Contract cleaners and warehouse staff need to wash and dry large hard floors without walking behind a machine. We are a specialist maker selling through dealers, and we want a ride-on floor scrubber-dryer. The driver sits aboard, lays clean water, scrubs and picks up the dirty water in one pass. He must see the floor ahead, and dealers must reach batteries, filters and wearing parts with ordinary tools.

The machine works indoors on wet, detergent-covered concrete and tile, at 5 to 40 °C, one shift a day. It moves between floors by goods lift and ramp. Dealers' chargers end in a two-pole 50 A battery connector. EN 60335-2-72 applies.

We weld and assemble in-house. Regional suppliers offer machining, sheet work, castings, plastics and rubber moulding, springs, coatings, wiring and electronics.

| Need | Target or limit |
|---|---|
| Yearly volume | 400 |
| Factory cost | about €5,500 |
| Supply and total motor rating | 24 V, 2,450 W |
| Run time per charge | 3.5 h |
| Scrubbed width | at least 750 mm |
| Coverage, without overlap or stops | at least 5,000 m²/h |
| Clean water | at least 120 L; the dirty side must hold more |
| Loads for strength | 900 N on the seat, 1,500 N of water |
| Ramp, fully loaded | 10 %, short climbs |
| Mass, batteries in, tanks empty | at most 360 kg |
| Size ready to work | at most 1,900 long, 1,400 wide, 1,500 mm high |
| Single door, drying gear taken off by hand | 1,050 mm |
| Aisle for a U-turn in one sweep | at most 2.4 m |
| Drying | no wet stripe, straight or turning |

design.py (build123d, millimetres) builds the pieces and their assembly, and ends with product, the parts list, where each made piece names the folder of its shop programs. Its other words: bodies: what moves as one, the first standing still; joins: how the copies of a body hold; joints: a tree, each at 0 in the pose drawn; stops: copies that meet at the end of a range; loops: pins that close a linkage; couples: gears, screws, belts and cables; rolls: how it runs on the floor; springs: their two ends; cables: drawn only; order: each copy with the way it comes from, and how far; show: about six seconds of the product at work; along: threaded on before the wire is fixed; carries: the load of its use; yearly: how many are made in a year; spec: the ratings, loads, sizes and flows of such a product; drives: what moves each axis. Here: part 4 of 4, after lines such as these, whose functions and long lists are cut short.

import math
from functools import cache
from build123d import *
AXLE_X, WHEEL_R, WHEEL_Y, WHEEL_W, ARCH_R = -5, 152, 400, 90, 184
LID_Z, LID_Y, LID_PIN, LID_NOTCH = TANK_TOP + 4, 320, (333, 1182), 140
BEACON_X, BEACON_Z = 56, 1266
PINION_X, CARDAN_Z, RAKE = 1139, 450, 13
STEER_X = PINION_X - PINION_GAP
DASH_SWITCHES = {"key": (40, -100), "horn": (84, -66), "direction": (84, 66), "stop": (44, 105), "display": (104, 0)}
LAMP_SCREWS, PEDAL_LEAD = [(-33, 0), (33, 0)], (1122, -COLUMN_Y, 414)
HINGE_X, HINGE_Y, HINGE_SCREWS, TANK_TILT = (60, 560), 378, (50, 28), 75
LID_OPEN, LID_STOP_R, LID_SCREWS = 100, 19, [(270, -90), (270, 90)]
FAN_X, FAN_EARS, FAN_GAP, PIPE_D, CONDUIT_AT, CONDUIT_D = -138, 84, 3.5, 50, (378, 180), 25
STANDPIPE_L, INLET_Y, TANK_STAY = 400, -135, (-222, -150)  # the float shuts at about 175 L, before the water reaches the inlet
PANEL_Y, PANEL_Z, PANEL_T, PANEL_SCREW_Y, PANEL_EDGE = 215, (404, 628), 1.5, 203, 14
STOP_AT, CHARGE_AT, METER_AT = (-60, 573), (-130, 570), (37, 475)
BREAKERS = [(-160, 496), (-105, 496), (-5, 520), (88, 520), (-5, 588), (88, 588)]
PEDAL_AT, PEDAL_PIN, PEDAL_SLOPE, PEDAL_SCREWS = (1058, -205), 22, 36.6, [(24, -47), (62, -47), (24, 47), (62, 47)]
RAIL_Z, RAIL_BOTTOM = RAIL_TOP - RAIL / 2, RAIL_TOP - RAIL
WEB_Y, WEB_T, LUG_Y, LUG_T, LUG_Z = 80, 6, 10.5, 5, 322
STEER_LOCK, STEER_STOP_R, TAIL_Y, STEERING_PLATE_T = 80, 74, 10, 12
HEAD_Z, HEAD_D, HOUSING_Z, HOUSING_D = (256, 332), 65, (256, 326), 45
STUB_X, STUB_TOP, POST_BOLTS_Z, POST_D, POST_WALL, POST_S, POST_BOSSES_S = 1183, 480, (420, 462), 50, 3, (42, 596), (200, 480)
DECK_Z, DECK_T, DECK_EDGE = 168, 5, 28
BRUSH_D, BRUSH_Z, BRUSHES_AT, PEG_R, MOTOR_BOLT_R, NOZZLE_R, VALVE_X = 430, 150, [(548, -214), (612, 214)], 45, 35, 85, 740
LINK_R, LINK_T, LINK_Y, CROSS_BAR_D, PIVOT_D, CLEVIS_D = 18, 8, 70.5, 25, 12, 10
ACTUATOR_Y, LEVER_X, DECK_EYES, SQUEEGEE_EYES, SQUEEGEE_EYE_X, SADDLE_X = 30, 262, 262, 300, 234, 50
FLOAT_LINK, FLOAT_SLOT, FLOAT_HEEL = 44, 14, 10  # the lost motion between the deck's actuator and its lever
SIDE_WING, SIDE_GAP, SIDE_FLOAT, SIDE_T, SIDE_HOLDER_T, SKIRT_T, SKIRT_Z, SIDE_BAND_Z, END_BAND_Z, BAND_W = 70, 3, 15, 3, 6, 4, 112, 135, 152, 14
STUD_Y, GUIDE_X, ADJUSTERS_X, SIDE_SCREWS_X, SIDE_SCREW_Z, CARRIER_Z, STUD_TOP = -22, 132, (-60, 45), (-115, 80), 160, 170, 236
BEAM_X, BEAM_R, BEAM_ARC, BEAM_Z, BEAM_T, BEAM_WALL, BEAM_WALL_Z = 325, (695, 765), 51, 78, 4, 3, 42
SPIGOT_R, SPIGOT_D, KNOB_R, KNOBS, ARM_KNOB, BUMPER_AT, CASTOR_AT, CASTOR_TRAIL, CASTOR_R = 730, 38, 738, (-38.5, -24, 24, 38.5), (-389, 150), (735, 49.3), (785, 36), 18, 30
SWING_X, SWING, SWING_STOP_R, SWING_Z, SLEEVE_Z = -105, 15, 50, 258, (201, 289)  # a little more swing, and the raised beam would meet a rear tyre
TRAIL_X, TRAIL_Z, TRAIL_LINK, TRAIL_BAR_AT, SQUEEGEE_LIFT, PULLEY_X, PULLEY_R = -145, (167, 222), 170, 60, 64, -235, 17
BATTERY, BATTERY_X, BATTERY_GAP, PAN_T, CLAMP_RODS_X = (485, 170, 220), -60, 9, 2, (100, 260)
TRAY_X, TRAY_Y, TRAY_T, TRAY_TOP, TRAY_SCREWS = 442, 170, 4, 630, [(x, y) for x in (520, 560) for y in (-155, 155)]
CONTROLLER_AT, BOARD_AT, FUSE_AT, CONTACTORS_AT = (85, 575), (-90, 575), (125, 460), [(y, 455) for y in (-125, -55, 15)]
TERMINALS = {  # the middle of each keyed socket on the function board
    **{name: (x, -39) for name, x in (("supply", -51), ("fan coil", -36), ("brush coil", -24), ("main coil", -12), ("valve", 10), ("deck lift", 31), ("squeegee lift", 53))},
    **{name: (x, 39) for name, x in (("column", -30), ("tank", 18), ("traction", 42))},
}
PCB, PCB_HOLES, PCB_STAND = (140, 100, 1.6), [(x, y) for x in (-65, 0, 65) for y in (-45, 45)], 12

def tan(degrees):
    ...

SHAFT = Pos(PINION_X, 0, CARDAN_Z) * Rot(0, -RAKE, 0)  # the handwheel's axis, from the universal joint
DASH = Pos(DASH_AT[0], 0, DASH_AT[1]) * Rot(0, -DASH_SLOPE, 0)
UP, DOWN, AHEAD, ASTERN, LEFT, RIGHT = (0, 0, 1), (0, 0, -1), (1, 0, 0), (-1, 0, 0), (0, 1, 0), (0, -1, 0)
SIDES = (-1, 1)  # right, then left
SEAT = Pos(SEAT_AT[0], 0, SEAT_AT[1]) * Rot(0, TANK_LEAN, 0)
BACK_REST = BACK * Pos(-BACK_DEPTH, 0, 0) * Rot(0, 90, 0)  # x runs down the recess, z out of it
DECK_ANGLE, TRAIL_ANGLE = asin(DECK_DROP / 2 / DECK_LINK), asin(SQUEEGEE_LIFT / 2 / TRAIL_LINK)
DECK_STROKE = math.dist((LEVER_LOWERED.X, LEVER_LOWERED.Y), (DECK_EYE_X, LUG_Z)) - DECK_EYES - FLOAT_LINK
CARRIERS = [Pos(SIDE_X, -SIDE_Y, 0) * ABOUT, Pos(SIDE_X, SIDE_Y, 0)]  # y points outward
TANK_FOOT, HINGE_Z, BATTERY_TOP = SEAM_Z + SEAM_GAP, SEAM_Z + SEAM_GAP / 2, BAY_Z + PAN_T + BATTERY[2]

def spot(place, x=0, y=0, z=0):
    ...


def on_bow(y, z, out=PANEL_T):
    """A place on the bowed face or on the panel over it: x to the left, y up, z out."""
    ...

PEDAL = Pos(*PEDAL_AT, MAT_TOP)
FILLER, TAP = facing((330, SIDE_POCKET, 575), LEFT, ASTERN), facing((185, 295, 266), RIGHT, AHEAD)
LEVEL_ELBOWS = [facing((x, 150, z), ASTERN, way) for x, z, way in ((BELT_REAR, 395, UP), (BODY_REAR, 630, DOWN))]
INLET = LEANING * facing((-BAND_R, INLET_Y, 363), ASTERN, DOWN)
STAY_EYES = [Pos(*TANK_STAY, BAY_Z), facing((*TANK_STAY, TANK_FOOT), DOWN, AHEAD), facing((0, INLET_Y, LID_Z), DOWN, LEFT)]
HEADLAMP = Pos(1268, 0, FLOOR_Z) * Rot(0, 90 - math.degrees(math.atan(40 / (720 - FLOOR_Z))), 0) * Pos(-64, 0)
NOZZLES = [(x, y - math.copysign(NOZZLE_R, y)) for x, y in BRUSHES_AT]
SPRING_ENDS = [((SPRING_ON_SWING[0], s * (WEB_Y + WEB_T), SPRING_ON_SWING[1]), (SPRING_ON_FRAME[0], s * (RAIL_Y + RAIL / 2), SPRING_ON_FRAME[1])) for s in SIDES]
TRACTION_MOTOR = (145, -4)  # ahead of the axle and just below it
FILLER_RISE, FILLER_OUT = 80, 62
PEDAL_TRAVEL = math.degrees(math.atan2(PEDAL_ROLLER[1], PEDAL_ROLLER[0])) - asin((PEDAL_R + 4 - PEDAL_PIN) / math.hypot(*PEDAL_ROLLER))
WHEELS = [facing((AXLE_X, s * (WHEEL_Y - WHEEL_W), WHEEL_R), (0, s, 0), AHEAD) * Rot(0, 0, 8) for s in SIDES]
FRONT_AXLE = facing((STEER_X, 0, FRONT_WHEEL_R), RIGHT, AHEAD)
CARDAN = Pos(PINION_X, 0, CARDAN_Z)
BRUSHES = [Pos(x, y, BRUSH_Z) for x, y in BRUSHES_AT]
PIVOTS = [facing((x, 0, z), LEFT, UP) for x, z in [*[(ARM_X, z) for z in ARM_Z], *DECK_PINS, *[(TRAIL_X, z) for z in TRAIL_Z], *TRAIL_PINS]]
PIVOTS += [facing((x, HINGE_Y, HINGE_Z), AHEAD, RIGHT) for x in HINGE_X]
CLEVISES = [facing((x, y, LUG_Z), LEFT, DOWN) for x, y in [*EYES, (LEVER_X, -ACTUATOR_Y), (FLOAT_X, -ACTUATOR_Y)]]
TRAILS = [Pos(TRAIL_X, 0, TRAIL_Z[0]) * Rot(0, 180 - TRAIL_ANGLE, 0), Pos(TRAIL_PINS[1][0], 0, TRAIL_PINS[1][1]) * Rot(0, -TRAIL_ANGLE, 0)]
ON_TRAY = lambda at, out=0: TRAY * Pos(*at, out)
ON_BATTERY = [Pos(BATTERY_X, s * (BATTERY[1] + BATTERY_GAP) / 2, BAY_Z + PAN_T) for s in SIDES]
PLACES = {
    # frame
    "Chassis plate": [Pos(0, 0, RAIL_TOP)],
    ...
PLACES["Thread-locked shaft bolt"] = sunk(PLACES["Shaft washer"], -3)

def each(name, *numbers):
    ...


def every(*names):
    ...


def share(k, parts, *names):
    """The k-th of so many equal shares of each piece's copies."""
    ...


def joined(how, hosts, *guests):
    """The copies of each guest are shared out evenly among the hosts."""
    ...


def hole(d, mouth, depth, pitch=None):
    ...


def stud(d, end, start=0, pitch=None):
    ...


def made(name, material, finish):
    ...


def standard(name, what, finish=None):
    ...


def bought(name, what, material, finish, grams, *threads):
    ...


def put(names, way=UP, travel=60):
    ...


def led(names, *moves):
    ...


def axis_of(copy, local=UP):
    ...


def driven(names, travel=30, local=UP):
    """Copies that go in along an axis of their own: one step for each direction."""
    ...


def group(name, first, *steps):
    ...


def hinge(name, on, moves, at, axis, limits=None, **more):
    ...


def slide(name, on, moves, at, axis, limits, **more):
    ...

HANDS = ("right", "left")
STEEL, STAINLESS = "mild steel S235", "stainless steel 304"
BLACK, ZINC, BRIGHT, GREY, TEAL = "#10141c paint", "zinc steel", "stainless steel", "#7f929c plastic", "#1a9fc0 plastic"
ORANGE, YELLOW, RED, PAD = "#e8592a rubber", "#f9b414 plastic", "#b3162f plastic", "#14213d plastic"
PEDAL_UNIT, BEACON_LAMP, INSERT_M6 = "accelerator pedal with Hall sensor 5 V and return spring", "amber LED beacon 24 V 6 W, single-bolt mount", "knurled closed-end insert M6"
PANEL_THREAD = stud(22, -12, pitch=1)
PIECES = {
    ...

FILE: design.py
    **bought("Emergency stop button", "emergency stop button 24 V 10 A, 22 mm", "PA6", RED, 45, PANEL_THREAD),
    **bought("Display", "charge display with four keys 24 V 1 W", "PC", "#1c3f8f plastic", 70, stud(40, -12, pitch=1.5)),
    **bought("Switch nut", "ring nut M22 x 1", "PA6", "black plastic", 2, hole(22, (0, 0, 0), 5, 1)),
    **bought("Display nut", "ring nut M40 x 1.5", "PA6", "black plastic", 4, hole(40, (0, 0, 0), 5, 1.5)),
    **made("Battery pan", STEEL, BLACK),
    **bought("Battery", "lead-acid battery 12 V 150 Ah", "PP", "dark grey plastic", 45000),
    **standard("Clamp rod", "ROD M8x250"),
    **made("Battery clamp", STEEL, BLACK),
    **standard("Wing nut", "DIN315 M8"),
    **made("Tray", STEEL, ZINC),
    **standard("Tray screw", "ISO7380 M6x12", BRIGHT),
    **bought("Traction controller", "permanent-magnet motor controller 24 V 110 A with brake output", "aluminium A380", "black plastic", 650),
    **bought("Contactor", "DC contactor 24 V 125 A, coil 7 W", "PA6", "black plastic", 380),
    **bought("Main fuse", "bolt-down fuse 125 A in its holder", "PA6", "black plastic", 110),
    **standard("Unit screw", "ISO7380 M4x8", BRIGHT),
    **standard("Standoff", "STANDOFF M3x12"),
    **made("Function board", "FR4", "green plastic"),
    **standard("Board screw", "ISO7045 M3x6"),
    **made("Panel", STAINLESS, BRIGHT),
    **standard("Panel screw", "ISO7380 M6x10", BRIGHT),
    **bought("Battery disconnect", "emergency battery disconnect switch 24 V 250 A", "PA6", "black plastic", 420, stud(6, 36, 24), *[hole(5, (0, s * 22, -PANEL_T), -9) for s in SIDES]),
    **bought("Disconnect knob", "red mushroom knob 54 mm, tapped M6", "PA6", RED, 50, hole(6, (0, 0, 24), 14)),
    **standard("Disconnect screw", "ISO7380 M5x8", BRIGHT),
    **bought("Charge connector", "snap-in two-pole battery connector SB50, 50 A", "PC", "#7d8fa3 plastic", 45),
    **bought("Breaker", "push-to-reset circuit breaker 32 V DC, 5 to 40 A", "PA6", "black plastic", 14, stud(12, -10, pitch=1)),
    **bought("Breaker nut", "ring nut M12 x 1", "PA6", "black plastic", 1, hole(12, (0, 0, 0), 3, 1)),
    **bought("Fan breaker", "push-to-reset circuit breaker 32 V DC 40 A, 22 mm", "PA6", "#22384f plastic", 35, PANEL_THREAD),
    **made("Recovery tank", "HDPE", TEAL),
    **bought("Tank insert", INSERT_M6, "brass C360", "brass", 5, hole(6, (0, 0, 0), -12)),
    **made("Hinge leaf", STAINLESS, BRIGHT),
    **made("Hinge packer", STEEL, BLACK),
    **standard("Rear hinge screw", "ISO7380 M6x12", BRIGHT),
    **standard("Front hinge screw", "ISO7380 M6x20", BRIGHT),
    **made("Standpipe", "HDPE", "black plastic"),
    **made("Conduit", "HDPE", "black plastic"),
    **bought("Float cage", "ball float shut-off with screen cage and hose clip, 50 mm", "PP", "dark grey plastic", 260),
    **made("Fan gasket", "foam", "black rubber"),
    **bought("Suction fan", "two-stage bypass vacuum fan motor 24 V 650 W, 145 mm", STEEL, ZINC, 2900),
    **standard("Fan bolt", "ISO4017 M6x20"),
    **bought("Suction elbow", "weld-in hose elbow, 38 mm", "HDPE", "black plastic", 55),
    **bought("Drain hose", "corrugated drain hose 38 mm with barbed elbow cuff and stopper", "TPE", "#101a30 plastic", 480),
    **bought("Hose clip", "hose clip, 44 mm", "PA6", "black plastic", 18),
    **standard("Clip screw", "ISO7380 M6x12", BRIGHT),
    **made("Seat board", "plywood", "plywood"),
    **made("Seat pad", "foam", PAD),
    **bought("Seat switch", "membrane seat switch 24 V", "PET", "black plastic", 20),
    **made("Back board", "plywood", "plywood"),
    **made("Back pad", "foam", PAD),
    **standard("Pad screw", "ISO7380 M6x16", BRIGHT),
    **bought("Lid seal", "push-on edge seal with sponge lip, EPDM", "rubber EPDM", "black rubber", 190),
    **made("Lid bracket", STEEL, BLACK),
    **standard("Bracket screw", "ISO7380 M6x12", BRIGHT),
    **made("Lid", "HDPE", GREY),
    **bought("Lid insert", INSERT_M6, "brass C360", "brass", 5, hole(6, (0, 0, 0), -12)),
    **bought("Lid pin", "shoulder screw ISO 7379, 8 x 6, M6", STAINLESS, BRIGHT, 9, stud(6, -10)),
    **bought("Stay eye", "eye bolt M6 x 10", STAINLESS, BRIGHT, 12, stud(6, -10)),
    **bought("Beacon base", BEACON_LAMP, "ABS", "#101c34 plastic", 230, stud(8, -14)),
    **bought("Beacon lens", BEACON_LAMP, "PC", "#ff9508 plastic", 120),
}

BODIES = {
    "frame": [],
    **{f"{hand} wheel": [*share(k, 2, "Half shaft", "Wheel hub", "Wheel centre", "Tyre", "Wheel cap"), *each("Shaft washer", k + 1), *each("Thread-locked shaft bolt", k + 1)] for k, hand in enumerate(HANDS)},
    "fork": [*every("Fork crown", "Fork leg", "Spindle", "Chain wheel", "Spindle bearing inner", "Spindle spacer", "Spindle nut", "Front wheel sleeve", "Front axle bolt"), "Lock nut M12-1"],
    "front wheel": every("Front wheel", "Front tread"),
    "pinion": [*every("Pinion shaft", "Pinion", "Pinion pin", "Pinion bearing inner", "Sensor ring"), "Cardan yoke-1", "Cardan pin-1"],
    "cardan cross": each("Cardan cross"),
    "handwheel": [*every("Steering shaft", "Handwheel key", "Handwheel", "Handwheel washer", "Handwheel cap"), "Cardan yoke-2", "Cardan pin-2", "Lock nut M12-2"],
    "lower arm": [*share(0, 2, "Deck link"), *share(0, 4, "Cross bar", "Link bush"), "Lift lever-1"],
    "upper arm": [*share(1, 2, "Deck link"), *share(1, 4, "Cross bar", "Link bush")],
    "deck actuator": ["Actuator-1"],
    "deck rod": ["Actuator rod-1", *share(4, 5, "Clevis pin", "Clevis clip")],

    "float link": [*every("Float sleeve", "Float cheek"), *share(3, 5, "Clevis pin", "Clevis clip")],
    "deck": [
        *every("Deck plate", "Deck lug", "Brush gear head", "Brush motor", "Thread-locked motor bolt", "Nozzle", "Nozzle nut", "Solenoid valve", "Valve screw", "Front skirt", "Rear skirt", "Front band", "Rear band"),
        *every("End band screw", "Spring stud", "Guide stud", "Stud washer", "Stud nut", "Skirt spring"),
        *share(1, 5, "Pivot pin", "Pivot clip"),
    ],
    **{f"{hand} brush": [*share(k, 2, "Brush shaft", "Brush hub", "Drive plate", "Brush"), *each("Shaft washer", k + 3), *each("Thread-locked shaft bolt", k + 3)] for k, hand in enumerate(HANDS)},
    **{
        f"{hand} skirt": share(k, 2, "Side carrier", "Skirt holder", "Side skirt", "Side band", "Side band screw", "Carrier screw", "Band latch", "Latch lever", "Guide sleeve", "Guide bush", "Skirt adjuster", "Adjuster nut")
        for k, hand in enumerate(HANDS)
    },
    "swing": [*every("Swing bracket", "Swing sleeve", "Swing bush"), *share(2, 5, "Pivot pin", "Pivot clip")],
    "lower link": [*share(0, 2, "Squeegee link"), *share(2, 4, "Cross bar", "Link bush")],
    "upper link": [*share(1, 2, "Squeegee link"), *share(3, 4, "Cross bar", "Link bush")],
    "squeegee": [
        *every("Arm plate", "Arm lug", "Beam plate", "Rear wall", "Front wall", "Spigot", "Knob boss", "Bumper axle", "Castor bridge", "Blade holder", "Rear blade", "Front blade", "Blade peg"),
        *every("Blade knob", "Beam knob", "Castor fork", "Thumb nut", "Castor knob", "Bumper washer", "Bumper nut"),
        *share(3, 5, "Pivot pin", "Pivot clip"),
    ],
    "squeegee rod": ["Actuator rod-2"],
    "pulley": each("Pulley"),
    **{f"{hand} castor": share(k, 2, "Castor wheel") for k, hand in enumerate(HANDS)},
    **{f"{hand} bumper": share(k, 2, "Bumper wheel", "Bumper tread") for k, hand in enumerate(HANDS)},
    "pedal": each("Pedal treadle"),
    "tank": [
        *every("Recovery tank", "Tank insert", "Standpipe", "Conduit", "Float cage", "Fan gasket", "Suction fan", "Fan bolt", "Suction elbow", "Drain hose", "Hose clip", "Clip screw"),
        *every("Seat board", "Seat pad", "Seat switch", "Back board", "Back pad", "Pad screw", "Lid seal", "Lid bracket", "Bracket screw"), "Stay eye-2",
        *share(1, 2, "Hinge leaf", "Hinge packer", "Rear hinge screw", "Front hinge screw"),
    ],
    "lid": [*every("Lid", "Lid insert", "Lid pin", "Beacon base", "Beacon lens"), each("Insert M8")[-1], "Stay eye-3"],
}

# steel is MIG welded, stainless TIG welded, the latches spot welded, and polyethylene welded with hot air;
# the spindle's nut and every screw in a steel thread, but for hand knobs and adjusters, go in with thread-locking compound
JOINS = [
    *joined("weld", "Chassis plate", "Rail", "Cross member", "Rear cross member", "Hanger web", "Lug"),
    *[join for rail in each("Rail") for join in joined("weld", [rail], "Cross member", "Rear cross member", "Steering plate")],
    *joined("weld", "Rail", "Axle bracket"),
    *joined("weld", "Steering plate", "Head tube", "Pinion housing", "Post stub", each("Stop pin", 1, 2)),
    *joined("weld", "Rear cross member", "Swing post", each("Stop pin", 3)),
    *joined("weld", "Fork crown", "Fork leg", "Spindle"),
    *joined("weld", "Spindle", "Chain wheel"),
    *joined("weld", "Post", "Post cheek", "Post boss"),
    *joined("weld", each("Cross bar", 1, 2), "Deck link"),
    *joined("weld", each("Cross bar", 3, 4), "Squeegee link"),
    *joined("weld", each("Cross bar", 1), "Lift lever"),
    *joined("weld", "Float sleeve", "Float cheek"),
    *joined("weld", "Deck plate", "Deck lug", "Spring stud", "Guide stud"),
    *joined("weld", "Brush hub", "Drive plate"),
    *joined("weld", "Band latch", "Side band"),
    *joined("weld", "Swing bracket", "Swing sleeve"),
    *joined("weld", "Arm plate", "Arm lug"),
    *joined("weld", "Beam plate", "Rear wall", "Front wall", "Spigot", "Knob boss", "Bumper axle", "Castor bridge"),
    *joined("weld", "Recovery tank", "Standpipe", "Conduit", "Suction elbow"),
    *joined("weld", "Solution tank", "Filler neck", "Tank boss", "Level elbow"),
    *joined("overmould", "Wheel hub", "Wheel centre"),
    *joined("glue", "Wheel centre", "Tyre"),
    *joined("press", "Wheel centre", "Wheel cap"),
    *joined("press", "Head tube", "Spindle bearing outer"),
    *joined("press", "Spindle", "Spindle bearing inner"),
    *joined("press", "Pinion housing", "Pinion bearing outer"),
    *joined("press", "Pinion shaft", "Pinion bearing inner", "Pinion pin", each("Cardan pin", 1)),
    *joined("press", "Steering shaft", each("Cardan pin", 2)),
    *joined("press", "Post", "Post bush"),
    *joined("press", "Handwheel", "Handwheel cap"),
    *joined("press", every("Deck link", "Squeegee link"), "Link bush"),
    *joined("press", "Swing sleeve", "Swing bush"),
    *joined("solder", "Side carrier", "Guide sleeve", "Guide bush"),
    *joined("press", "Blade holder", "Blade peg"),
    *joined("press", "Solution tank", each("Insert M8")[:-1], "Body insert"),
    *joined("press", "Recovery tank", "Tank insert"),
    *joined("press", "Lid", "Lid insert", each("Insert M8")[-1:]),
    *joined("press", "Column shell", "Column insert"),
    *joined("snap", "Solution tank", "Buffer"),
    *joined("snap", "Recovery tank", "Drain hose"),
    *joined("snap", "Column shell", "Grommet"),
    *joined("snap", "Panel", "Charge connector"),
    *joined("clamp", "Standpipe", "Float cage"),
    *joined("clamp", "Pinion shaft", "Sensor ring"),
    *joined("press", "Tray", "Standoff"),
    *joined("magnet", "Drive plate", "Brush"),
    *joined("glue", "Suction fan", "Fan gasket"),
    *joined("clamp", "Drain hose", "Hose clip"),
    *joined("glue", "Seat board", "Seat pad", "Seat switch"),
    *joined("glue", "Back board", "Back pad"),
]

CABLE_PULL = round(SQUEEGEE_LIFT * (1 - TRAIL_BAR_AT / TRAIL_LINK), 1)
# band latches, hand knobs, castor heights, caps, the tap and the switches are worked by hand and have no joints here
JOINTS = [
    *[hinge(f"{hand} wheel", "frame", f"{hand} wheel", spot(wheel), LEFT) for hand, wheel in zip(HANDS, WHEELS)],
    hinge("steer", "frame", "fork", (STEER_X, 0, HEAD_Z[0]), UP, (-STEER_LOCK, STEER_LOCK)),
    hinge("front wheel", "fork", "front wheel", spot(FRONT_AXLE), LEFT),
    hinge("pinion", "frame", "pinion", (PINION_X, 0, HOUSING_Z[0]), UP),
    hinge("cardan", "pinion", "cardan cross", spot(CARDAN), LEFT),
    hinge("handwheel", "frame", "handwheel", spot(SHAFT, z=POST_S[1]), axis_of("Post-1")),
    hinge("deck actuator", "frame", "deck actuator", spot(CLEVISES[0]), LEFT),
    # the stroke ends where the brushes touch; at work the rod runs on by half of the float's slot
    slide("deck lift", "deck actuator", "deck rod", spot(CLEVISES[4]), AHEAD, (0, round(DECK_STROKE, 1)), after={"deck float": 0}),
    slide("deck float", "deck rod", "float link", spot(CLEVISES[4]), ASTERN, (0, FLOAT_SLOT), after={"deck lift": round(DECK_STROKE, 1)}, holds_by="load"),
    hinge("lower arm", "frame", "lower arm", spot(PIVOTS[0]), LEFT),
    hinge("upper arm", "frame", "upper arm", spot(PIVOTS[1]), LEFT),
    hinge("deck", "lower arm", "deck", spot(PIVOTS[2]), LEFT),
    *[hinge(f"{hand} brush", "deck", f"{hand} brush", spot(brush), UP) for hand, brush in zip(HANDS, BRUSHES)],
    *[slide(f"{hand} skirt", "deck", f"{hand} skirt", spot(carrier, 0, STUD_Y, CARRIER_Z), UP, (0, SIDE_FLOAT)) for hand, carrier in zip(HANDS, CARRIERS)],
    hinge("squeegee swing", "frame", "swing", (SWING_X, 0, SWING_Z), UP, (-SWING, SWING)),
    slide("squeegee lift", "frame", "squeegee rod", (SQUEEGEE_EYE_X - SQUEEGEE_EYES, ACTUATOR_Y, LUG_Z), AHEAD, (0, CABLE_PULL)),
    hinge("lower link", "swing", "lower link", spot(PIVOTS[4]), LEFT),
    hinge("upper link", "swing", "upper link", spot(PIVOTS[5]), LEFT),
    hinge("squeegee", "lower link", "squeegee", spot(PIVOTS[6]), LEFT),
    hinge("pulley", "frame", "pulley", spot(CLEVISES[2]), LEFT),
    *[hinge(f"{hand} castor", "squeegee", f"{hand} castor", spot(place), LEFT) for hand, place in zip(HANDS, PLACES["Castor wheel"])],
    *[hinge(f"{hand} bumper", "squeegee", f"{hand} bumper", spot(place), UP) for hand, place in zip(HANDS, PLACES["Bumper wheel"])],
    # the spring inside the bought pedal brings it back
    hinge("pedal", "frame", "pedal", spot(PEDAL, z=PEDAL_PIN), LEFT, (0, round(PEDAL_TRAVEL, 1)), holds_by=["Pedal treadle-1", "Pedal base-1"]),
    hinge("tank tilt", "frame", "tank", (HINGE_X[0], HINGE_Y, HINGE_Z), ASTERN, (0, TANK_TILT), holds_by="hand"),
    hinge("lid", "tank", "lid", (LID_PIN[0], 0, LID_PIN[1]), LEFT, (0, LID_OPEN), holds_by="hand"),
]

STOPS = [
    *[{"joint": "steer", "at": -s * STEER_LOCK, "between": ["Fork crown-1", pin]} for s, pin in zip(SIDES, each("Stop pin"))],
    *[{"joint": "deck float", "at": at, "between": ["Float cheek-1", "Clevis pin-5"]} for at in (0, FLOAT_SLOT)],
    *[{"joint": "squeegee swing", "at": s * SWING, "between": ["Swing bracket-1", "Stop pin-3"]} for s in SIDES],
    *[{"joint": f"{hand} skirt", "at": 0, "between": [f"Skirt adjuster-{2 * k + 1}", "Deck plate-1"]} for k, hand in enumerate(HANDS)],
    *[{"joint": f"{hand} skirt", "at": SIDE_FLOAT, "between": share(k, 2, "Guide sleeve", "Stud washer")} for k, hand in enumerate(HANDS)],
    # tank and lid stand open past their dead points; the stay cords come taut just before these two hard stops meet
    {"joint": "tank tilt", "at": 0, "between": ["Recovery tank-1", "Buffer-1"]},
    {"joint": "tank tilt", "at": TANK_TILT, "between": ["Hinge leaf-3", "Hinge leaf-1"]},
    {"joint": "lid", "at": 0, "between": ["Lid-1", "Lid seal-1"]},
    {"joint": "lid", "at": LID_OPEN, "between": ["Lid pin-3", "Lid bracket-1"]},
]


def bearing(name, k, way):
    return put([f"{name} bearing inner-{k}", f"{name} bearing outer-{k}"], way)


def pinning(k, way=RIGHT, kind="Pivot", travel=200):
    """A pin, and then its two clips."""
    names = each(f"{kind} clip", 2 * k - 1, 2 * k)
    return [*put(each(f"{kind} pin", k), way, travel), *driven(names, 25, ASTERN)]


def arm_steps(k, name, links):
    """A welded arm with its four bushes."""
    first = [*put(["Lift lever-1"], RIGHT, 70)] if k == 0 else []
    return group(name, each("Cross bar", k + 1), first, put(links[:1], RIGHT), put(links[1:], LEFT), driven(share(k, 4, "Link bush")))


def skirt_steps(k, hand):
    mine, out = lambda *names: share(k, 2, *names), (0, SIDES[k], 0)
    band = group(f"{hand} band", mine("Side band"), put(mine("Band latch", "Latch lever"), out))
    return group(
        f"{hand} skirt", mine("Skirt holder"), put(mine("Side carrier"), out), driven(mine("Carrier screw")), driven(mine("Guide sleeve", "Guide bush", "Adjuster nut")), driven(mine("Skirt adjuster")),
        put(mine("Side skirt"), out, 80), band, put([f"@{hand} band"], out, 80), driven(mine("Side band screw")),
    )


ORDER = [
    # the welded frame
    {"put": ["Chassis plate-1"]},
    *put(each("Rail"), DOWN), *put(each("Cross member"), DOWN), *put(each("Rear cross member"), DOWN), *put(each("Lug"), DOWN), *put(each("Hanger web"), DOWN),
    *put(each("Swing post"), DOWN), *put(each("Stop pin", 3), DOWN), *put(each("Axle bracket"), DOWN),
    *group("steering head", each("Steering plate"), put(every("Head tube", "Pinion housing", "Post stub"), UP, 80), put(each("Stop pin", 1, 2), DOWN)),
    *put(["@steering head"], DOWN, 200), {"put": each("Grommet strip"), "in_place": "wound"},
    # fork, chain and pinion
    *bearing("Spindle", 1, DOWN), *put(each("Spindle spacer"), UP, 80), *bearing("Spindle", 2, UP), *bearing("Pinion", 1, DOWN), *bearing("Pinion", 2, UP),
    *group(
        "fork", each("Spindle"), put(each("Chain wheel"), UP, 120), put(each("Fork crown"), DOWN), put(each("Fork leg"), DOWN),
        put(every("Front wheel", "Front tread", "Front wheel sleeve"), DOWN, 140), driven(each("Front axle bolt"), 110), driven(each("Lock nut M12", 1)),
    ),
    *put(["@fork"], DOWN, 150), *driven(each("Spindle nut")),
    *put(each("Pinion shaft"), UP, 120), *put(each("Pinion"), DOWN, 20), *driven(each("Pinion pin")), {"put": each("Steering chain"), "in_place": "wound"},
    *put(each("Sensor ring"), UP, 120), *put(each("Steering sensor")), *driven(each("Sensor screw")),
    # actuators and linkages
    *put(["Actuator-2", "Actuator rod-2"], DOWN, 200), *pinning(2, RIGHT, "Clevis", 45), *put(each("Saddle"), DOWN, 80), *driven(each("Saddle screw")),
    *group("deck actuator", ["Actuator-1", "Actuator rod-1"], group("float link", each("Float sleeve"), put(each("Float cheek"), AHEAD)), put(["@float link"], AHEAD, 80), pinning(5, RIGHT, "Clevis", 45)),
    *put(["@deck actuator"], DOWN, 200), *pinning(1, RIGHT, "Clevis", 90),
    *put(each("Pulley"), DOWN), *pinning(3, LEFT, "Clevis", 45),
    *arm_steps(1, "upper arm", share(1, 2, "Deck link")), *put(["@upper arm"], DOWN, 150), *pinning(2),
    *arm_steps(0, "lower arm", share(0, 2, "Deck link")), *led(["@lower arm"], (22, 0, -12), (10, 0, -200)), *pinning(1), *pinning(4, LEFT, "Clevis", 45),
    *group("swing", each("Swing bracket"), put(each("Swing sleeve"), UP, 80), driven(each("Swing bush"))),
    *put(["@swing"], DOWN, 120), *driven(each("Shaft washer", 5)), *driven(each("Thread-locked shaft bolt", 5)),
    *arm_steps(3, "upper link", share(1, 2, "Squeegee link")), *put(["@upper link"], DOWN, 150), *pinning(6),
    *arm_steps(2, "lower link", share(0, 2, "Squeegee link")), *put(["@lower link"], DOWN, 150), *pinning(5),
    *group("squeegee arm", each("Arm plate"), put(each("Arm lug"))), *put(["@squeegee arm"], DOWN, 150), *pinning(7), *pinning(8),
    *put(each("Centring spring"), ASTERN, 120),
    # the brush deck
    *group(
        "deck", each("Deck plate"), put(every("Deck lug", "Spring stud", "Guide stud")),
        *[put(share(k, 2, "Brush gear head", "Brush motor", "Brush shaft")) for k in range(2)], driven(each("Thread-locked motor bolt")),
        *[group(f"{hand} hub", share(k, 2, "Brush hub"), put(share(k, 2, "Drive plate"), DOWN)) + put([f"@{hand} hub"], DOWN) for k, hand in enumerate(HANDS)],
        driven(each("Shaft washer", 3, 4)), driven(each("Thread-locked shaft bolt", 3, 4)), put(every("Nozzle", "Solenoid valve")), driven(every("Nozzle nut", "Valve screw")),
        put(each("Front skirt"), AHEAD, 100), put(each("Front band"), AHEAD, 100), put(each("Rear skirt"), ASTERN), put(each("Rear band"), ASTERN), driven(each("End band screw")),
        *[skirt_steps(k, hand) + put([f"@{hand} skirt"], UP, 130) for k, hand in enumerate(HANDS)],
        put(each("Skirt spring"), UP, 80), driven(each("Stud washer")), driven(each("Stud nut")),
    ),
    *put(["@deck"], DOWN, 250), *pinning(3), *pinning(4), *put(each("Brush"), DOWN),
    # transaxle and wheels
    *put(every("Transaxle", "Half shaft"), DOWN, 200), *driven(each("Thread-locked axle bolt")),
    *[
        step
        for k, (hand, out) in enumerate(zip(HANDS, (RIGHT, LEFT)))
        for step in group(f"{hand} wheel", share(k, 2, "Wheel hub"), put(share(k, 2, "Wheel centre"), out, 100), put(share(k, 2, "Tyre"), out, 100)) + put([f"@{hand} wheel"], out, 100)
    ],
    *driven(each("Shaft washer", 1, 2)), *driven(each("Thread-locked shaft bolt", 1, 2), 40), *driven(each("Wheel cap")),
    # the solution tank and the column
    *group("solution tank", each("Solution tank"), driven([*each("Insert M8")[:-1], *every("Body insert", "Buffer", "Filler neck", "Tank boss", "Level elbow")], 40), driven([*every("Filler cap", "Drain plug"), "Stay eye-1"], 40)),
    *put(["@solution tank"], UP, 400), *driven(each("Thread-locked tank bolt")), *led(each("Tap"), (0, -34, 0), (30, 0, -150)),
    *put(each("Floor mat")), *driven(each("Mat screw")),
    *put(["Cardan yoke-1", "Cardan cross-1", "Cardan yoke-2"]), *driven(each("Cardan pin", 1), 40),
    *driven(each("Steering shaft")), *driven(each("Cardan pin", 2), 40, DOWN),
    *group("post", each("Post"), driven(each("Post boss")), put(each("Post cheek", 1), RIGHT), put(each("Post cheek", 2), LEFT), driven(each("Post bush"), 40)),
    *put(["@post"], axis_of("Post-1"), 760), *driven(each("Post bolt"), 90), *driven(each("Post nut")),
    *group("column", each("Column shell"), driven(each("Column insert"))), *put(["@column"], axis_of("Post-1"), 760),
    *driven(every("Column washer", "Headlamp", "Grommet")), *driven(every("Column screw", "Headlamp screw")),
    *group(
        "dashboard", each("Dashboard"), driven(every("Key switch", "Direction switch", "Horn button", "Emergency stop button", "Display"), 50), driven([*each("Switch nut")[:-1], "Display nut-1"], 50),
    ),
    *led(["@dashboard"], *[[v * travel for v in axis_of(copy)] for copy, travel in (("Post-1", 26), ("Dashboard-1", 24), ("Post-1", 100))]), *driven(each("Dashboard screw")),
    *put(each("Handwheel key"), LEFT), *driven(each("Handwheel"), 80), *driven(each("Handwheel washer"), 40), *driven(each("Lock nut M12", 2), 40), *driven(each("Handwheel cap")),
    *put(every("Pedal base", "Pedal treadle")), *driven(each("Pedal bolt"), 20),
    # electrics
    *group(
        "tray", each("Tray"), driven(each("Standoff"), 20, DOWN), driven(every("Traction controller", "Contactor", "Main fuse", "Function board")), driven(every("Unit screw", "Board screw")),
    ),
    *put(["@tray"], UP, 300), *driven(each("Tray screw")),
    *group(
        "panel", each("Panel"), driven(each("Battery disconnect"), 40, DOWN), driven(each("Disconnect screw")), driven(every("Disconnect knob", "Charge connector", "Breaker", "Fan breaker"), 45),
        driven([*each("Breaker nut"), each("Switch nut")[-1]], 45),
    ),
    *put(["@panel"], AHEAD, 100), *driven(each("Panel screw")),
    *put(each("Battery pan"), UP, 300), *put(each("Clamp rod"), UP, 300), *put(each("Battery"), UP, 300), *put(each("Battery clamp")), *driven(each("Wing nut")),
    # the recovery tank
    *group(
        "recovery tank", each("Recovery tank"), put(each("Standpipe"), DOWN, 460), put(each("Conduit"), DOWN, 190), driven(every("Tank insert", "Suction elbow"), 50),
        put(each("Float cage"), UP, 260), [{"put": each("Lid seal"), "in_place": "wound"}], group("fan", each("Suction fan"), put(each("Fan gasket"))), put(["@fan"], DOWN), driven(each("Fan bolt")),
        driven(["Hose clip-1", "Stay eye-2"]), driven(each("Clip screw")), driven(each("Drain hose"), 60),
        group("back pad", each("Back board"), driven(each("Back pad"))), put(["@back pad"], axis_of("Back board-1")), driven(each("Pad screw", 3, 4), 60),
        group("seat pad", each("Seat board"), driven(each("Seat switch")), driven(each("Seat pad"))), put(["@seat pad"], (0.3, 0, 1), 100), driven(each("Pad screw", 1, 2), 60),
        put(each("Lid bracket")), driven(each("Bracket screw")),
        group("lid", each("Lid"), driven([*each("Lid insert"), each("Insert M8")[-1]], 20), driven(["Stay eye-3"]), put(every("Beacon base", "Beacon lens"))), put(["@lid"]), driven(each("Lid pin"), 25),
    ),
    *put(["@recovery tank"], UP, 450), *put(each("Hinge packer"), LEFT),
    *[step for k in (1, 2) for step in group(f"hinge {k}", each("Hinge leaf", k), put(each("Hinge leaf", k + 2)), pinning(8 + k, AHEAD)) + put([f"@hinge {k}"], LEFT)],
    *driven(every("Rear hinge screw", "Front hinge screw")),
    # the squeegee
    *group(
        "beam", each("Beam plate"), put(every("Rear wall", "Front wall"), DOWN), put(every("Spigot", "Knob boss", "Bumper axle", "Castor bridge")),
        group("blades", each("Blade holder"), put(each("Rear blade"), ASTERN), put(each("Front blade"), AHEAD), driven(each("Blade peg"), 20)),
        put(["@blades"], DOWN), driven(each("Blade knob"), 40), put(each("Thumb nut"), ASTERN),
        *[put(share(k, 2, "Castor fork", "Castor wheel"), DOWN, 120) + put(share(k, 2, "Bumper wheel", "Bumper tread")) for k in range(2)],
        driven(every("Castor knob", "Bumper washer"), 40), driven(each("Bumper nut")),
    ),
    *put(["@beam"], ASTERN, 250), *driven(each("Beam knob")),
]

def cable(d, finish, *route):
    """A cable or hose along corners, bent to three diameters where there is room; a name says which body carries the corners after it."""
    spots, bodies, body = [], [], "frame"
    for item in route:
        if isinstance(item, str):
            body = item
        else:
            spots.append(Vector(*item))
            bodies.append(body)
    legs = [b - a for a, b in zip(spots, spots[1:])]
    through = [(bodies[0], spots[0], legs[0])]
    for body, at, a, b in zip(bodies[1:], spots[1:], legs, legs[1:]):
        run = min(3 * d * tan(a.get_angle(b) / 2) + d, 0.46 * a.length, 0.46 * b.length)
        through += [(body, at - a.normalized() * run, a), (body, at + b.normalized() * run, b)]
    through.append((bodies[-1], spots[-1], legs[-1]))
    return {"d": d, "finish": finish, "through": [[body, [round(v, 1) for v in at], [round(v, 3) for v in way.normalized()]] for body, at, way in through]}


def lead(d, finish, a, b, out):
    """A short lead in the electrics bay that leaves and arrives along x; out is the x of its bight."""
    return cable(d, finish, a, (out, *a[1:]), (out, *b[1:]), b)


def back_of(at, depth=30):
    return spot(on_bow(*at), z=-depth)


def terminal(name):
    """Where the wires leave one of the function board's sockets."""
    return spot(ON_TRAY(BOARD_AT, PCB_STAND - TRAY_T + PCB[2] + 10), *TERMINALS[name])


def down_the_slot(start, x, y, z):
    """From the bay, through the cable way under the bridge, to a height under the chassis."""
    return [start, (600, *start[1:]), (600, y, 470), (x, y, 470), (x, y, z)]


PLUS, MINUS, SHEATH, HOSE, CORD = "red rubber", "black rubber", "dark grey rubber", "#101a30 plastic", "white plastic"
POSTS = [spot(place, BATTERY[0] - 35, s * 45, BATTERY[2] + 20 + 5) for place in ON_BATTERY for s in SIDES]
FUSE_IN, FUSE_OUT = (spot(ON_TRAY(FUSE_AT), 0, s * 26, 38) for s in (1, -1))
FAN_STUDS, BRUSH_STUDS, MAIN_STUDS = ([spot(ON_TRAY(at), s * 10, 22, 66) for s in SIDES] for at in CONTACTORS_AT)
B_MINUS, B_PLUS, MOTOR_A, MOTOR_B = (spot(ON_TRAY(CONTROLLER_AT), x, 32, 46) for x in (-42, -14, 14, 42))
STOP_OUT, STOP_IN = (spot(on_bow(*STOP_AT), s * 12, 0, -68) for s in SIDES)
SPLICE, CONDUIT_TOP = spot(SHAFT, 30, 70, 470), (*CONDUIT_AT, TANK_FOOT + 176)
LIFT_EYE, MOTOR_X = spot(TRAILS[1], TRAIL_BAR_AT, ACTUATOR_Y), AXLE_X + TRACTION_MOTOR[0]

# Supply: two 12 V 150 Ah blocks in series, a 125 A fuse, the red disconnect, then the main contactor; 25 mm2 cable, 102 A at full load.
#   24 V power, after the main contactor: traction controller 110 A (two cables to the motor, 33 A, and a two-core lead to its brake);
#     brush contactor, two 30 A breakers, the brush motors (21 A each); fan contactor, a 40 A breaker, the fan (27 A, a loop at the hinge side).
#     Brushes and fan have two 6 mm2 cables each; the minus ones go back to the controller's minus stud.
#   Charging: the grey connector lies between the fuse and the disconnect, in 16 mm2 cable.
#   24 V control, after the disconnect: a 10 A breaker, the function board, and from there the key and the stop button in series. Either switch drops
#     all three contactors and the board's logic, which stops every drive and lets the brake close. Three 5 A breakers guard the lamps and the two actuators.
#   Function board outputs: two H bridges for the actuators (2.5 A, with their potentiometers), and low-side switches for the three coils,
#     the water valve, and beacon and headlamp. 5 V from its regulator feeds its controller, the pedal, the steering sensor and the display.
#   Inputs: pedal, steering sensor, direction switch, horn button and display keys by the column's harness; the seat switch by the tank's lead.
CABLES = [
    cable(10, MINUS, POSTS[1], POSTS[2]),
    cable(10, PLUS, POSTS[3], (425, 155, 642), (545, 155, 642), (545, *FUSE_IN[1:]), FUSE_IN),
    cable(10, MINUS, POSTS[0], (420, -100, 644), (540, B_MINUS[1], 644), (540, *B_MINUS[1:]), B_MINUS),
    lead(10, PLUS, FUSE_OUT, STOP_IN, 580),
    lead(10, PLUS, STOP_OUT, MAIN_STUDS[0], 562),
    lead(10, PLUS, MAIN_STUDS[1], B_PLUS, 548),
    lead(8.5, PLUS, MAIN_STUDS[1], BRUSH_STUDS[1], 536),
    lead(8.5, PLUS, BRUSH_STUDS[1], FAN_STUDS[1], 530),
    lead(8.5, PLUS, back_of(CHARGE_AT, 22), FUSE_OUT, 615),
    lead(8.5, MINUS, back_of((CHARGE_AT[0], CHARGE_AT[1] + 10), 22), B_MINUS, 628),
    *[lead(6, PLUS, BRUSH_STUDS[0], back_of(at), 640) for at in BREAKERS[:2]],
    lead(6, PLUS, FAN_STUDS[0], back_of(METER_AT, 34), 625),
    lead(3, PLUS, STOP_OUT, back_of(BREAKERS[2]), 612),
    lead(3, PLUS, back_of(BREAKERS[2]), terminal("supply"), 606),
    *[lead(5, SHEATH, terminal("supply"), back_of(at), 596) for at in BREAKERS[3:]],
    lead(3, MINUS, B_MINUS, terminal("supply"), 520),
    lead(5, SHEATH, terminal("traction"), spot(ON_TRAY(CONTROLLER_AT), -50, 24, 34), 505),
    *[lead(4, SHEATH, terminal(name), spot(ON_TRAY(at), 0, -20, 52), 522) for name, at in zip(("fan coil", "brush coil", "main coil"), CONTACTORS_AT)],
    *[cable(8, SHEATH, *down_the_slot(stud, 670, y, 290), (MOTOR_X, y, 290), (MOTOR_X, y, 217)) for stud, y in ((MOTOR_A, -116), (MOTOR_B, -128))],
    cable(4, SHEATH, *down_the_slot(spot(ON_TRAY(CONTROLLER_AT), -50, 0, 34), 655, -138, 280), (MOTOR_X + 60, -170, 280), (MOTOR_X, -170, 250), (MOTOR_X, -170, 202)),
    *[
        cable(6, finish, *start, (684, s * way, 425), (684, s * way, 322), (800, s * (way - 68), 322), "deck", (x + 290, s * (way - 18), z + 14), (x + 290, y, z), (x + 230, y, z))
        for s, at, (x, y) in zip(SIDES, BREAKERS, BRUSHES_AT)
        for finish, way, z, start in ((PLUS, 138, 254, [back_of(at), (684, *at), (684, at[0], 455)]), (MINUS, 126, 242, [B_MINUS, (570, *B_MINUS[1:]), (640, s * 126, 540), (684, s * 126, 470)]))
    ],
    cable(6, SHEATH, *down_the_slot(terminal("deck lift"), 655, -100, 272), (70, -100, 272), "deck actuator", (70, -ACTUATOR_Y - 20, 272)),
    cable(6, SHEATH, *down_the_slot(terminal("squeegee lift"), 655, 100, 262), (115, 100, 262), (115, ACTUATOR_Y + 13, 262)),
    cable(5, SHEATH, *down_the_slot(terminal("valve"), 670, -20, 325), (830, -20, 325), "deck", (830, 0, 232), (VALVE_X + 16, 0, 232)),
    cable(10, SHEATH, *down_the_slot(terminal("column"), 670, 30, 330), (880, 30, 330), (905, 40, 294), (958, 50, 294), (1000, 55, 330), (1140, 34, 335), (1140, 34, 406), (1140, 70, 450), SPLICE),
    *[cable(4, SHEATH, SPLICE, spot(DASH, at[0] + 25, at[1], -75), spot(DASH, *at, 2 - depth)) for at, depth in zip(DASH_SWITCHES.values(), (30, 30, 30, 40, 20)) if at[1] >= 0],
    *[cable(4, SHEATH, SPLICE, spot(SHAFT, 55, 0, 480), spot(DASH, at[0] + 25, at[1], -75), spot(DASH, *at, -28)) for at in DASH_SWITCHES.values() if at[1] < 0],
    cable(4, SHEATH, spot(HEADLAMP, z=-22), (1218, 0, 452), (1218, 60, 500), spot(SHAFT, 50, 75, 200), SPLICE),
    cable(4, SHEATH, (PINION_X, -36, RAIL_BOTTOM + 36), (PINION_X, -36, 410), spot(SHAFT, 45, -50, 150), spot(SHAFT, 45, 50, 300), SPLICE),
    cable(5, MINUS, "pedal", (1100, -238, 446), (1086, -248, 432), "frame", (1090, -266, 404), (1160, -262, 404), (1222, -185, 428), (PEDAL_LEAD[0], -165, PEDAL_LEAD[2]), (PEDAL_LEAD[0], -80, PEDAL_LEAD[2]), spot(SHAFT, 55, -60, 150), spot(SHAFT, 55, 50, 300), SPLICE),
    *[
        cable(6, finish, *start, (615, y, 560), (560, y + 2, 652), (300, y, 652), (170, y - 108, 645), "tank", (0, y - 3, 650), (-95, y - 3, 640), (-95, 90, z), (FAN_X + 20, 37, z))
        for finish, y, z, start in ((PLUS, 168, 520, [back_of(METER_AT, 34), (640, *METER_AT)]), (MINUS, 160, 508, [B_MINUS, (570, *B_MINUS[1:])]))
    ],
    cable(6, SHEATH, terminal("tank"), (505, *terminal("tank")[1:]), (505, -20, 654), (200, 20, 654), "tank", (260, 150, 640), (CONDUIT_AT[0], CONDUIT_AT[1] - 5, 636), (*CONDUIT_AT, 700), CONDUIT_TOP),
    *[cable(2, finish, "tank", CONDUIT_TOP, spot(SEAT, 45, 120, 8), spot(SEAT, 45, y, 7), spot(SEAT, 155, y, 7)) for finish, y in ((PLUS, 8), (MINUS, -8))],
    cable(3.5, SHEATH, "tank", CONDUIT_TOP, spot(BACK_REST, 305, CONDUIT_AT[1], 3), (302, CONDUIT_AT[1], 1160), (275, CONDUIT_AT[1], 1160), "lid", (275, CONDUIT_AT[1], 1190), (BEACON_X + 35, 0, 1230), (BEACON_X + 35, 0, BEACON_Z)),
    # the squeegee's lift cable, looped through the rod's eye and round the upper link's bar; its eyes and ferrules are left out
    cable(3, BRIGHT, "squeegee rod", spot(PLACES["Actuator rod"][1], 10), "frame", (PULLEY_X - PULLEY_R - 2, ACTUATOR_Y, LUG_Z + PULLEY_R + 4), "upper link", (LIFT_EYE[0], ACTUATOR_Y, LIFT_EYE[2] + CROSS_BAR_D / 2)),
    # polyester stay cords; each is taut when its tank or lid stands open, and takes a push off the hinge
    cable(5, CORD, spot(STAY_EYES[0], z=13), (-205, 60, 398), (-85, 50, 398), (-85, -150, 398), (-195, -110, 402), "tank", spot(STAY_EYES[1], z=13)),
    cable(4, CORD, "tank", spot(INLET, -19, 0, -26), (-170, INLET_Y, 1090), (-125, INLET_Y, 807), (-40, INLET_Y, 807), "lid", spot(STAY_EYES[2], z=13)),
    # hoses: suction (a stretch hose, pulled off before the tank is tilted), clean water and the level tube; their cuffs and clips are left out
    cable(44, HOSE, "squeegee", (BEAM_X - SPIGOT_R, 0, 150), (BEAM_X - SPIGOT_R, 0, 215), "frame", (-385, -275, 250), (-350, -140, 420), "tank", (-345, -135, 770), spot(INLET, 140, 0, 58), spot(INLET, 50, 0, 58)),
    cable(16, "clear", spot(TAP, 35, 0, 26), spot(TAP, 110, 0, 26), (330, 170, 235), "deck", (500, 118, 225), (600, 20, 190), (650, 0, 190), (VALVE_X - 36, 0, 190)),
    *[cable(16, "clear", "deck", (VALVE_X, math.copysign(28, y), 190), (VALVE_X, y, 186), (x + 18, y, DECK_Z + 14)) for x, y in NOZZLES],
    cable(16, "clear", *[spot(elbow, x, 0, 14) for elbow, xs in zip(LEVEL_ELBOWS, ((18, 110), (70, 18))) for x in xs]),
]

product = {
    "name": "Ride-on twin-disc floor scrubber-dryer",
    "yearly": 400,
    "pieces": PIECES,
    "bodies": BODIES,
    "joins": JOINS,
    "joints": JOINTS,
    "stops": STOPS,
    "loops": [
        {"between": ["cardan cross", "handwheel"], "at": spot(SHAFT, 13), "axis": list(axis_of("Post-1", AHEAD))},
        {"between": ["float link", "lower arm"], "at": spot(CLEVISES[3]), "axis": list(LEFT)},
        {"between": ["upper arm", "deck"], "at": spot(PIVOTS[3]), "axis": list(LEFT)},
        {"between": ["upper link", "squeegee"], "at": spot(PIVOTS[7]), "axis": list(LEFT)},
    ],
    "couples": [
        {"follows": "pinion", "drive": "steer", "between": ["Pinion-1", "Chain wheel-1"], "belt": "Steering chain-1"},
        # the cable only pulls, so the squeegee rides over the floor on its castors; the pulley's turn is left out
        {"follows": "upper link", "drive": "squeegee lift", "ratio": 2 * TRAIL_ANGLE / CABLE_PULL, "cable": True},
    ],
    "springs": [
        *[{"copy": f"Skirt spring-{k + 1}", "from": [f"{hand} skirt", spot(place)], "to": ["deck", [*spot(place)[:2], STUD_TOP]]} for k, (hand, place) in enumerate(zip(HANDS, PLACES["Skirt spring"]))],
        *[{"copy": copy, "from": ["swing", list(a)], "to": ["frame", list(b)]} for copy, (a, b) in zip(each("Centring spring"), SPRING_ENDS)],
    ],
    "rolls": {"along": list(AHEAD), "wheels": [["right wheel", "Tyre-1"], ["left wheel", "Tyre-2"], ["front wheel", "Front tread-1"], ["right castor", "Castor wheel-1"], ["left castor", "Castor wheel-2"]]},
    "drives": [
        *[{"joint": f"{hand} wheel", "by": ["Transaxle-1", f"Half shaft-{k + 1}"], "rated": 28, "peak": 80, "speed": 744, "brake": True} for k, hand in enumerate(HANDS)],
        *[{"joint": f"{hand} brush", "by": [f"Brush gear head-{k + 1}", f"Brush shaft-{k + 1}"], "rated": 24, "peak": 50, "speed": 1000} for k, hand in enumerate(HANDS)],
        *[{"joint": joint, "by": [f"Actuator-{k}", f"Actuator rod-{k}"], "rated": 1500, "peak": 2000, "speed": 15, "brake": True} for k, joint in ((1, "deck lift"), (2, "squeegee lift"))],
    ],
    "cables": CABLES,
    "order": ORDER,
    "show": [
        {"move": {"deck lift": round(DECK_STROKE, 1), "deck float": 0}, "seconds": 1},
        {"move": {"pedal": 12, "roll": 700, "right brush": 1500, "left brush": -1500}, "seconds": 1.5, "steady": True},
        {"move": {"steer": 20, "squeegee swing": -10, "roll": 1000, "right brush": 2500, "left brush": -2500}, "seconds": 1, "steady": True},
        {"move": {"steer": 0, "squeegee swing": 0, "roll": 1300, "right brush": 3600, "left brush": -3600}, "seconds": 1, "steady": True},
        {"move": {"pedal": 0, "deck lift": 0, "deck float": 0, "squeegee lift": CABLE_PULL}, "seconds": 1},
        {"move": {"lid": LID_OPEN}, "seconds": 0.8},
        {"move": {"lid": 0, "squeegee lift": 0}, "seconds": 0.7},
    ],
    "carries": [{"on": ["Seat pad-1"], "newtons": 900}, {"on": ["Solution tank-1"], "newtons": 1500}],
    "spec": {
        "size": [1680, 1240, 1400], "grams": 325000, "volts": 24, "watts": 2450, "run_hours": 3.5,
        "flows": [
            {"of": "water", "bar": 0.04, "in": spot(FILLER, 0, 40, FILLER_OUT), "out": spot(TAP, 40, 0, 26), "bore": 6},
            {"of": "air", "bar": 0.15, "in": spot(INLET, 60, 0, 58), "out": [FAN_X, 0, TANK_FOOT - 10], "bore": 30},
        ],
    },
}
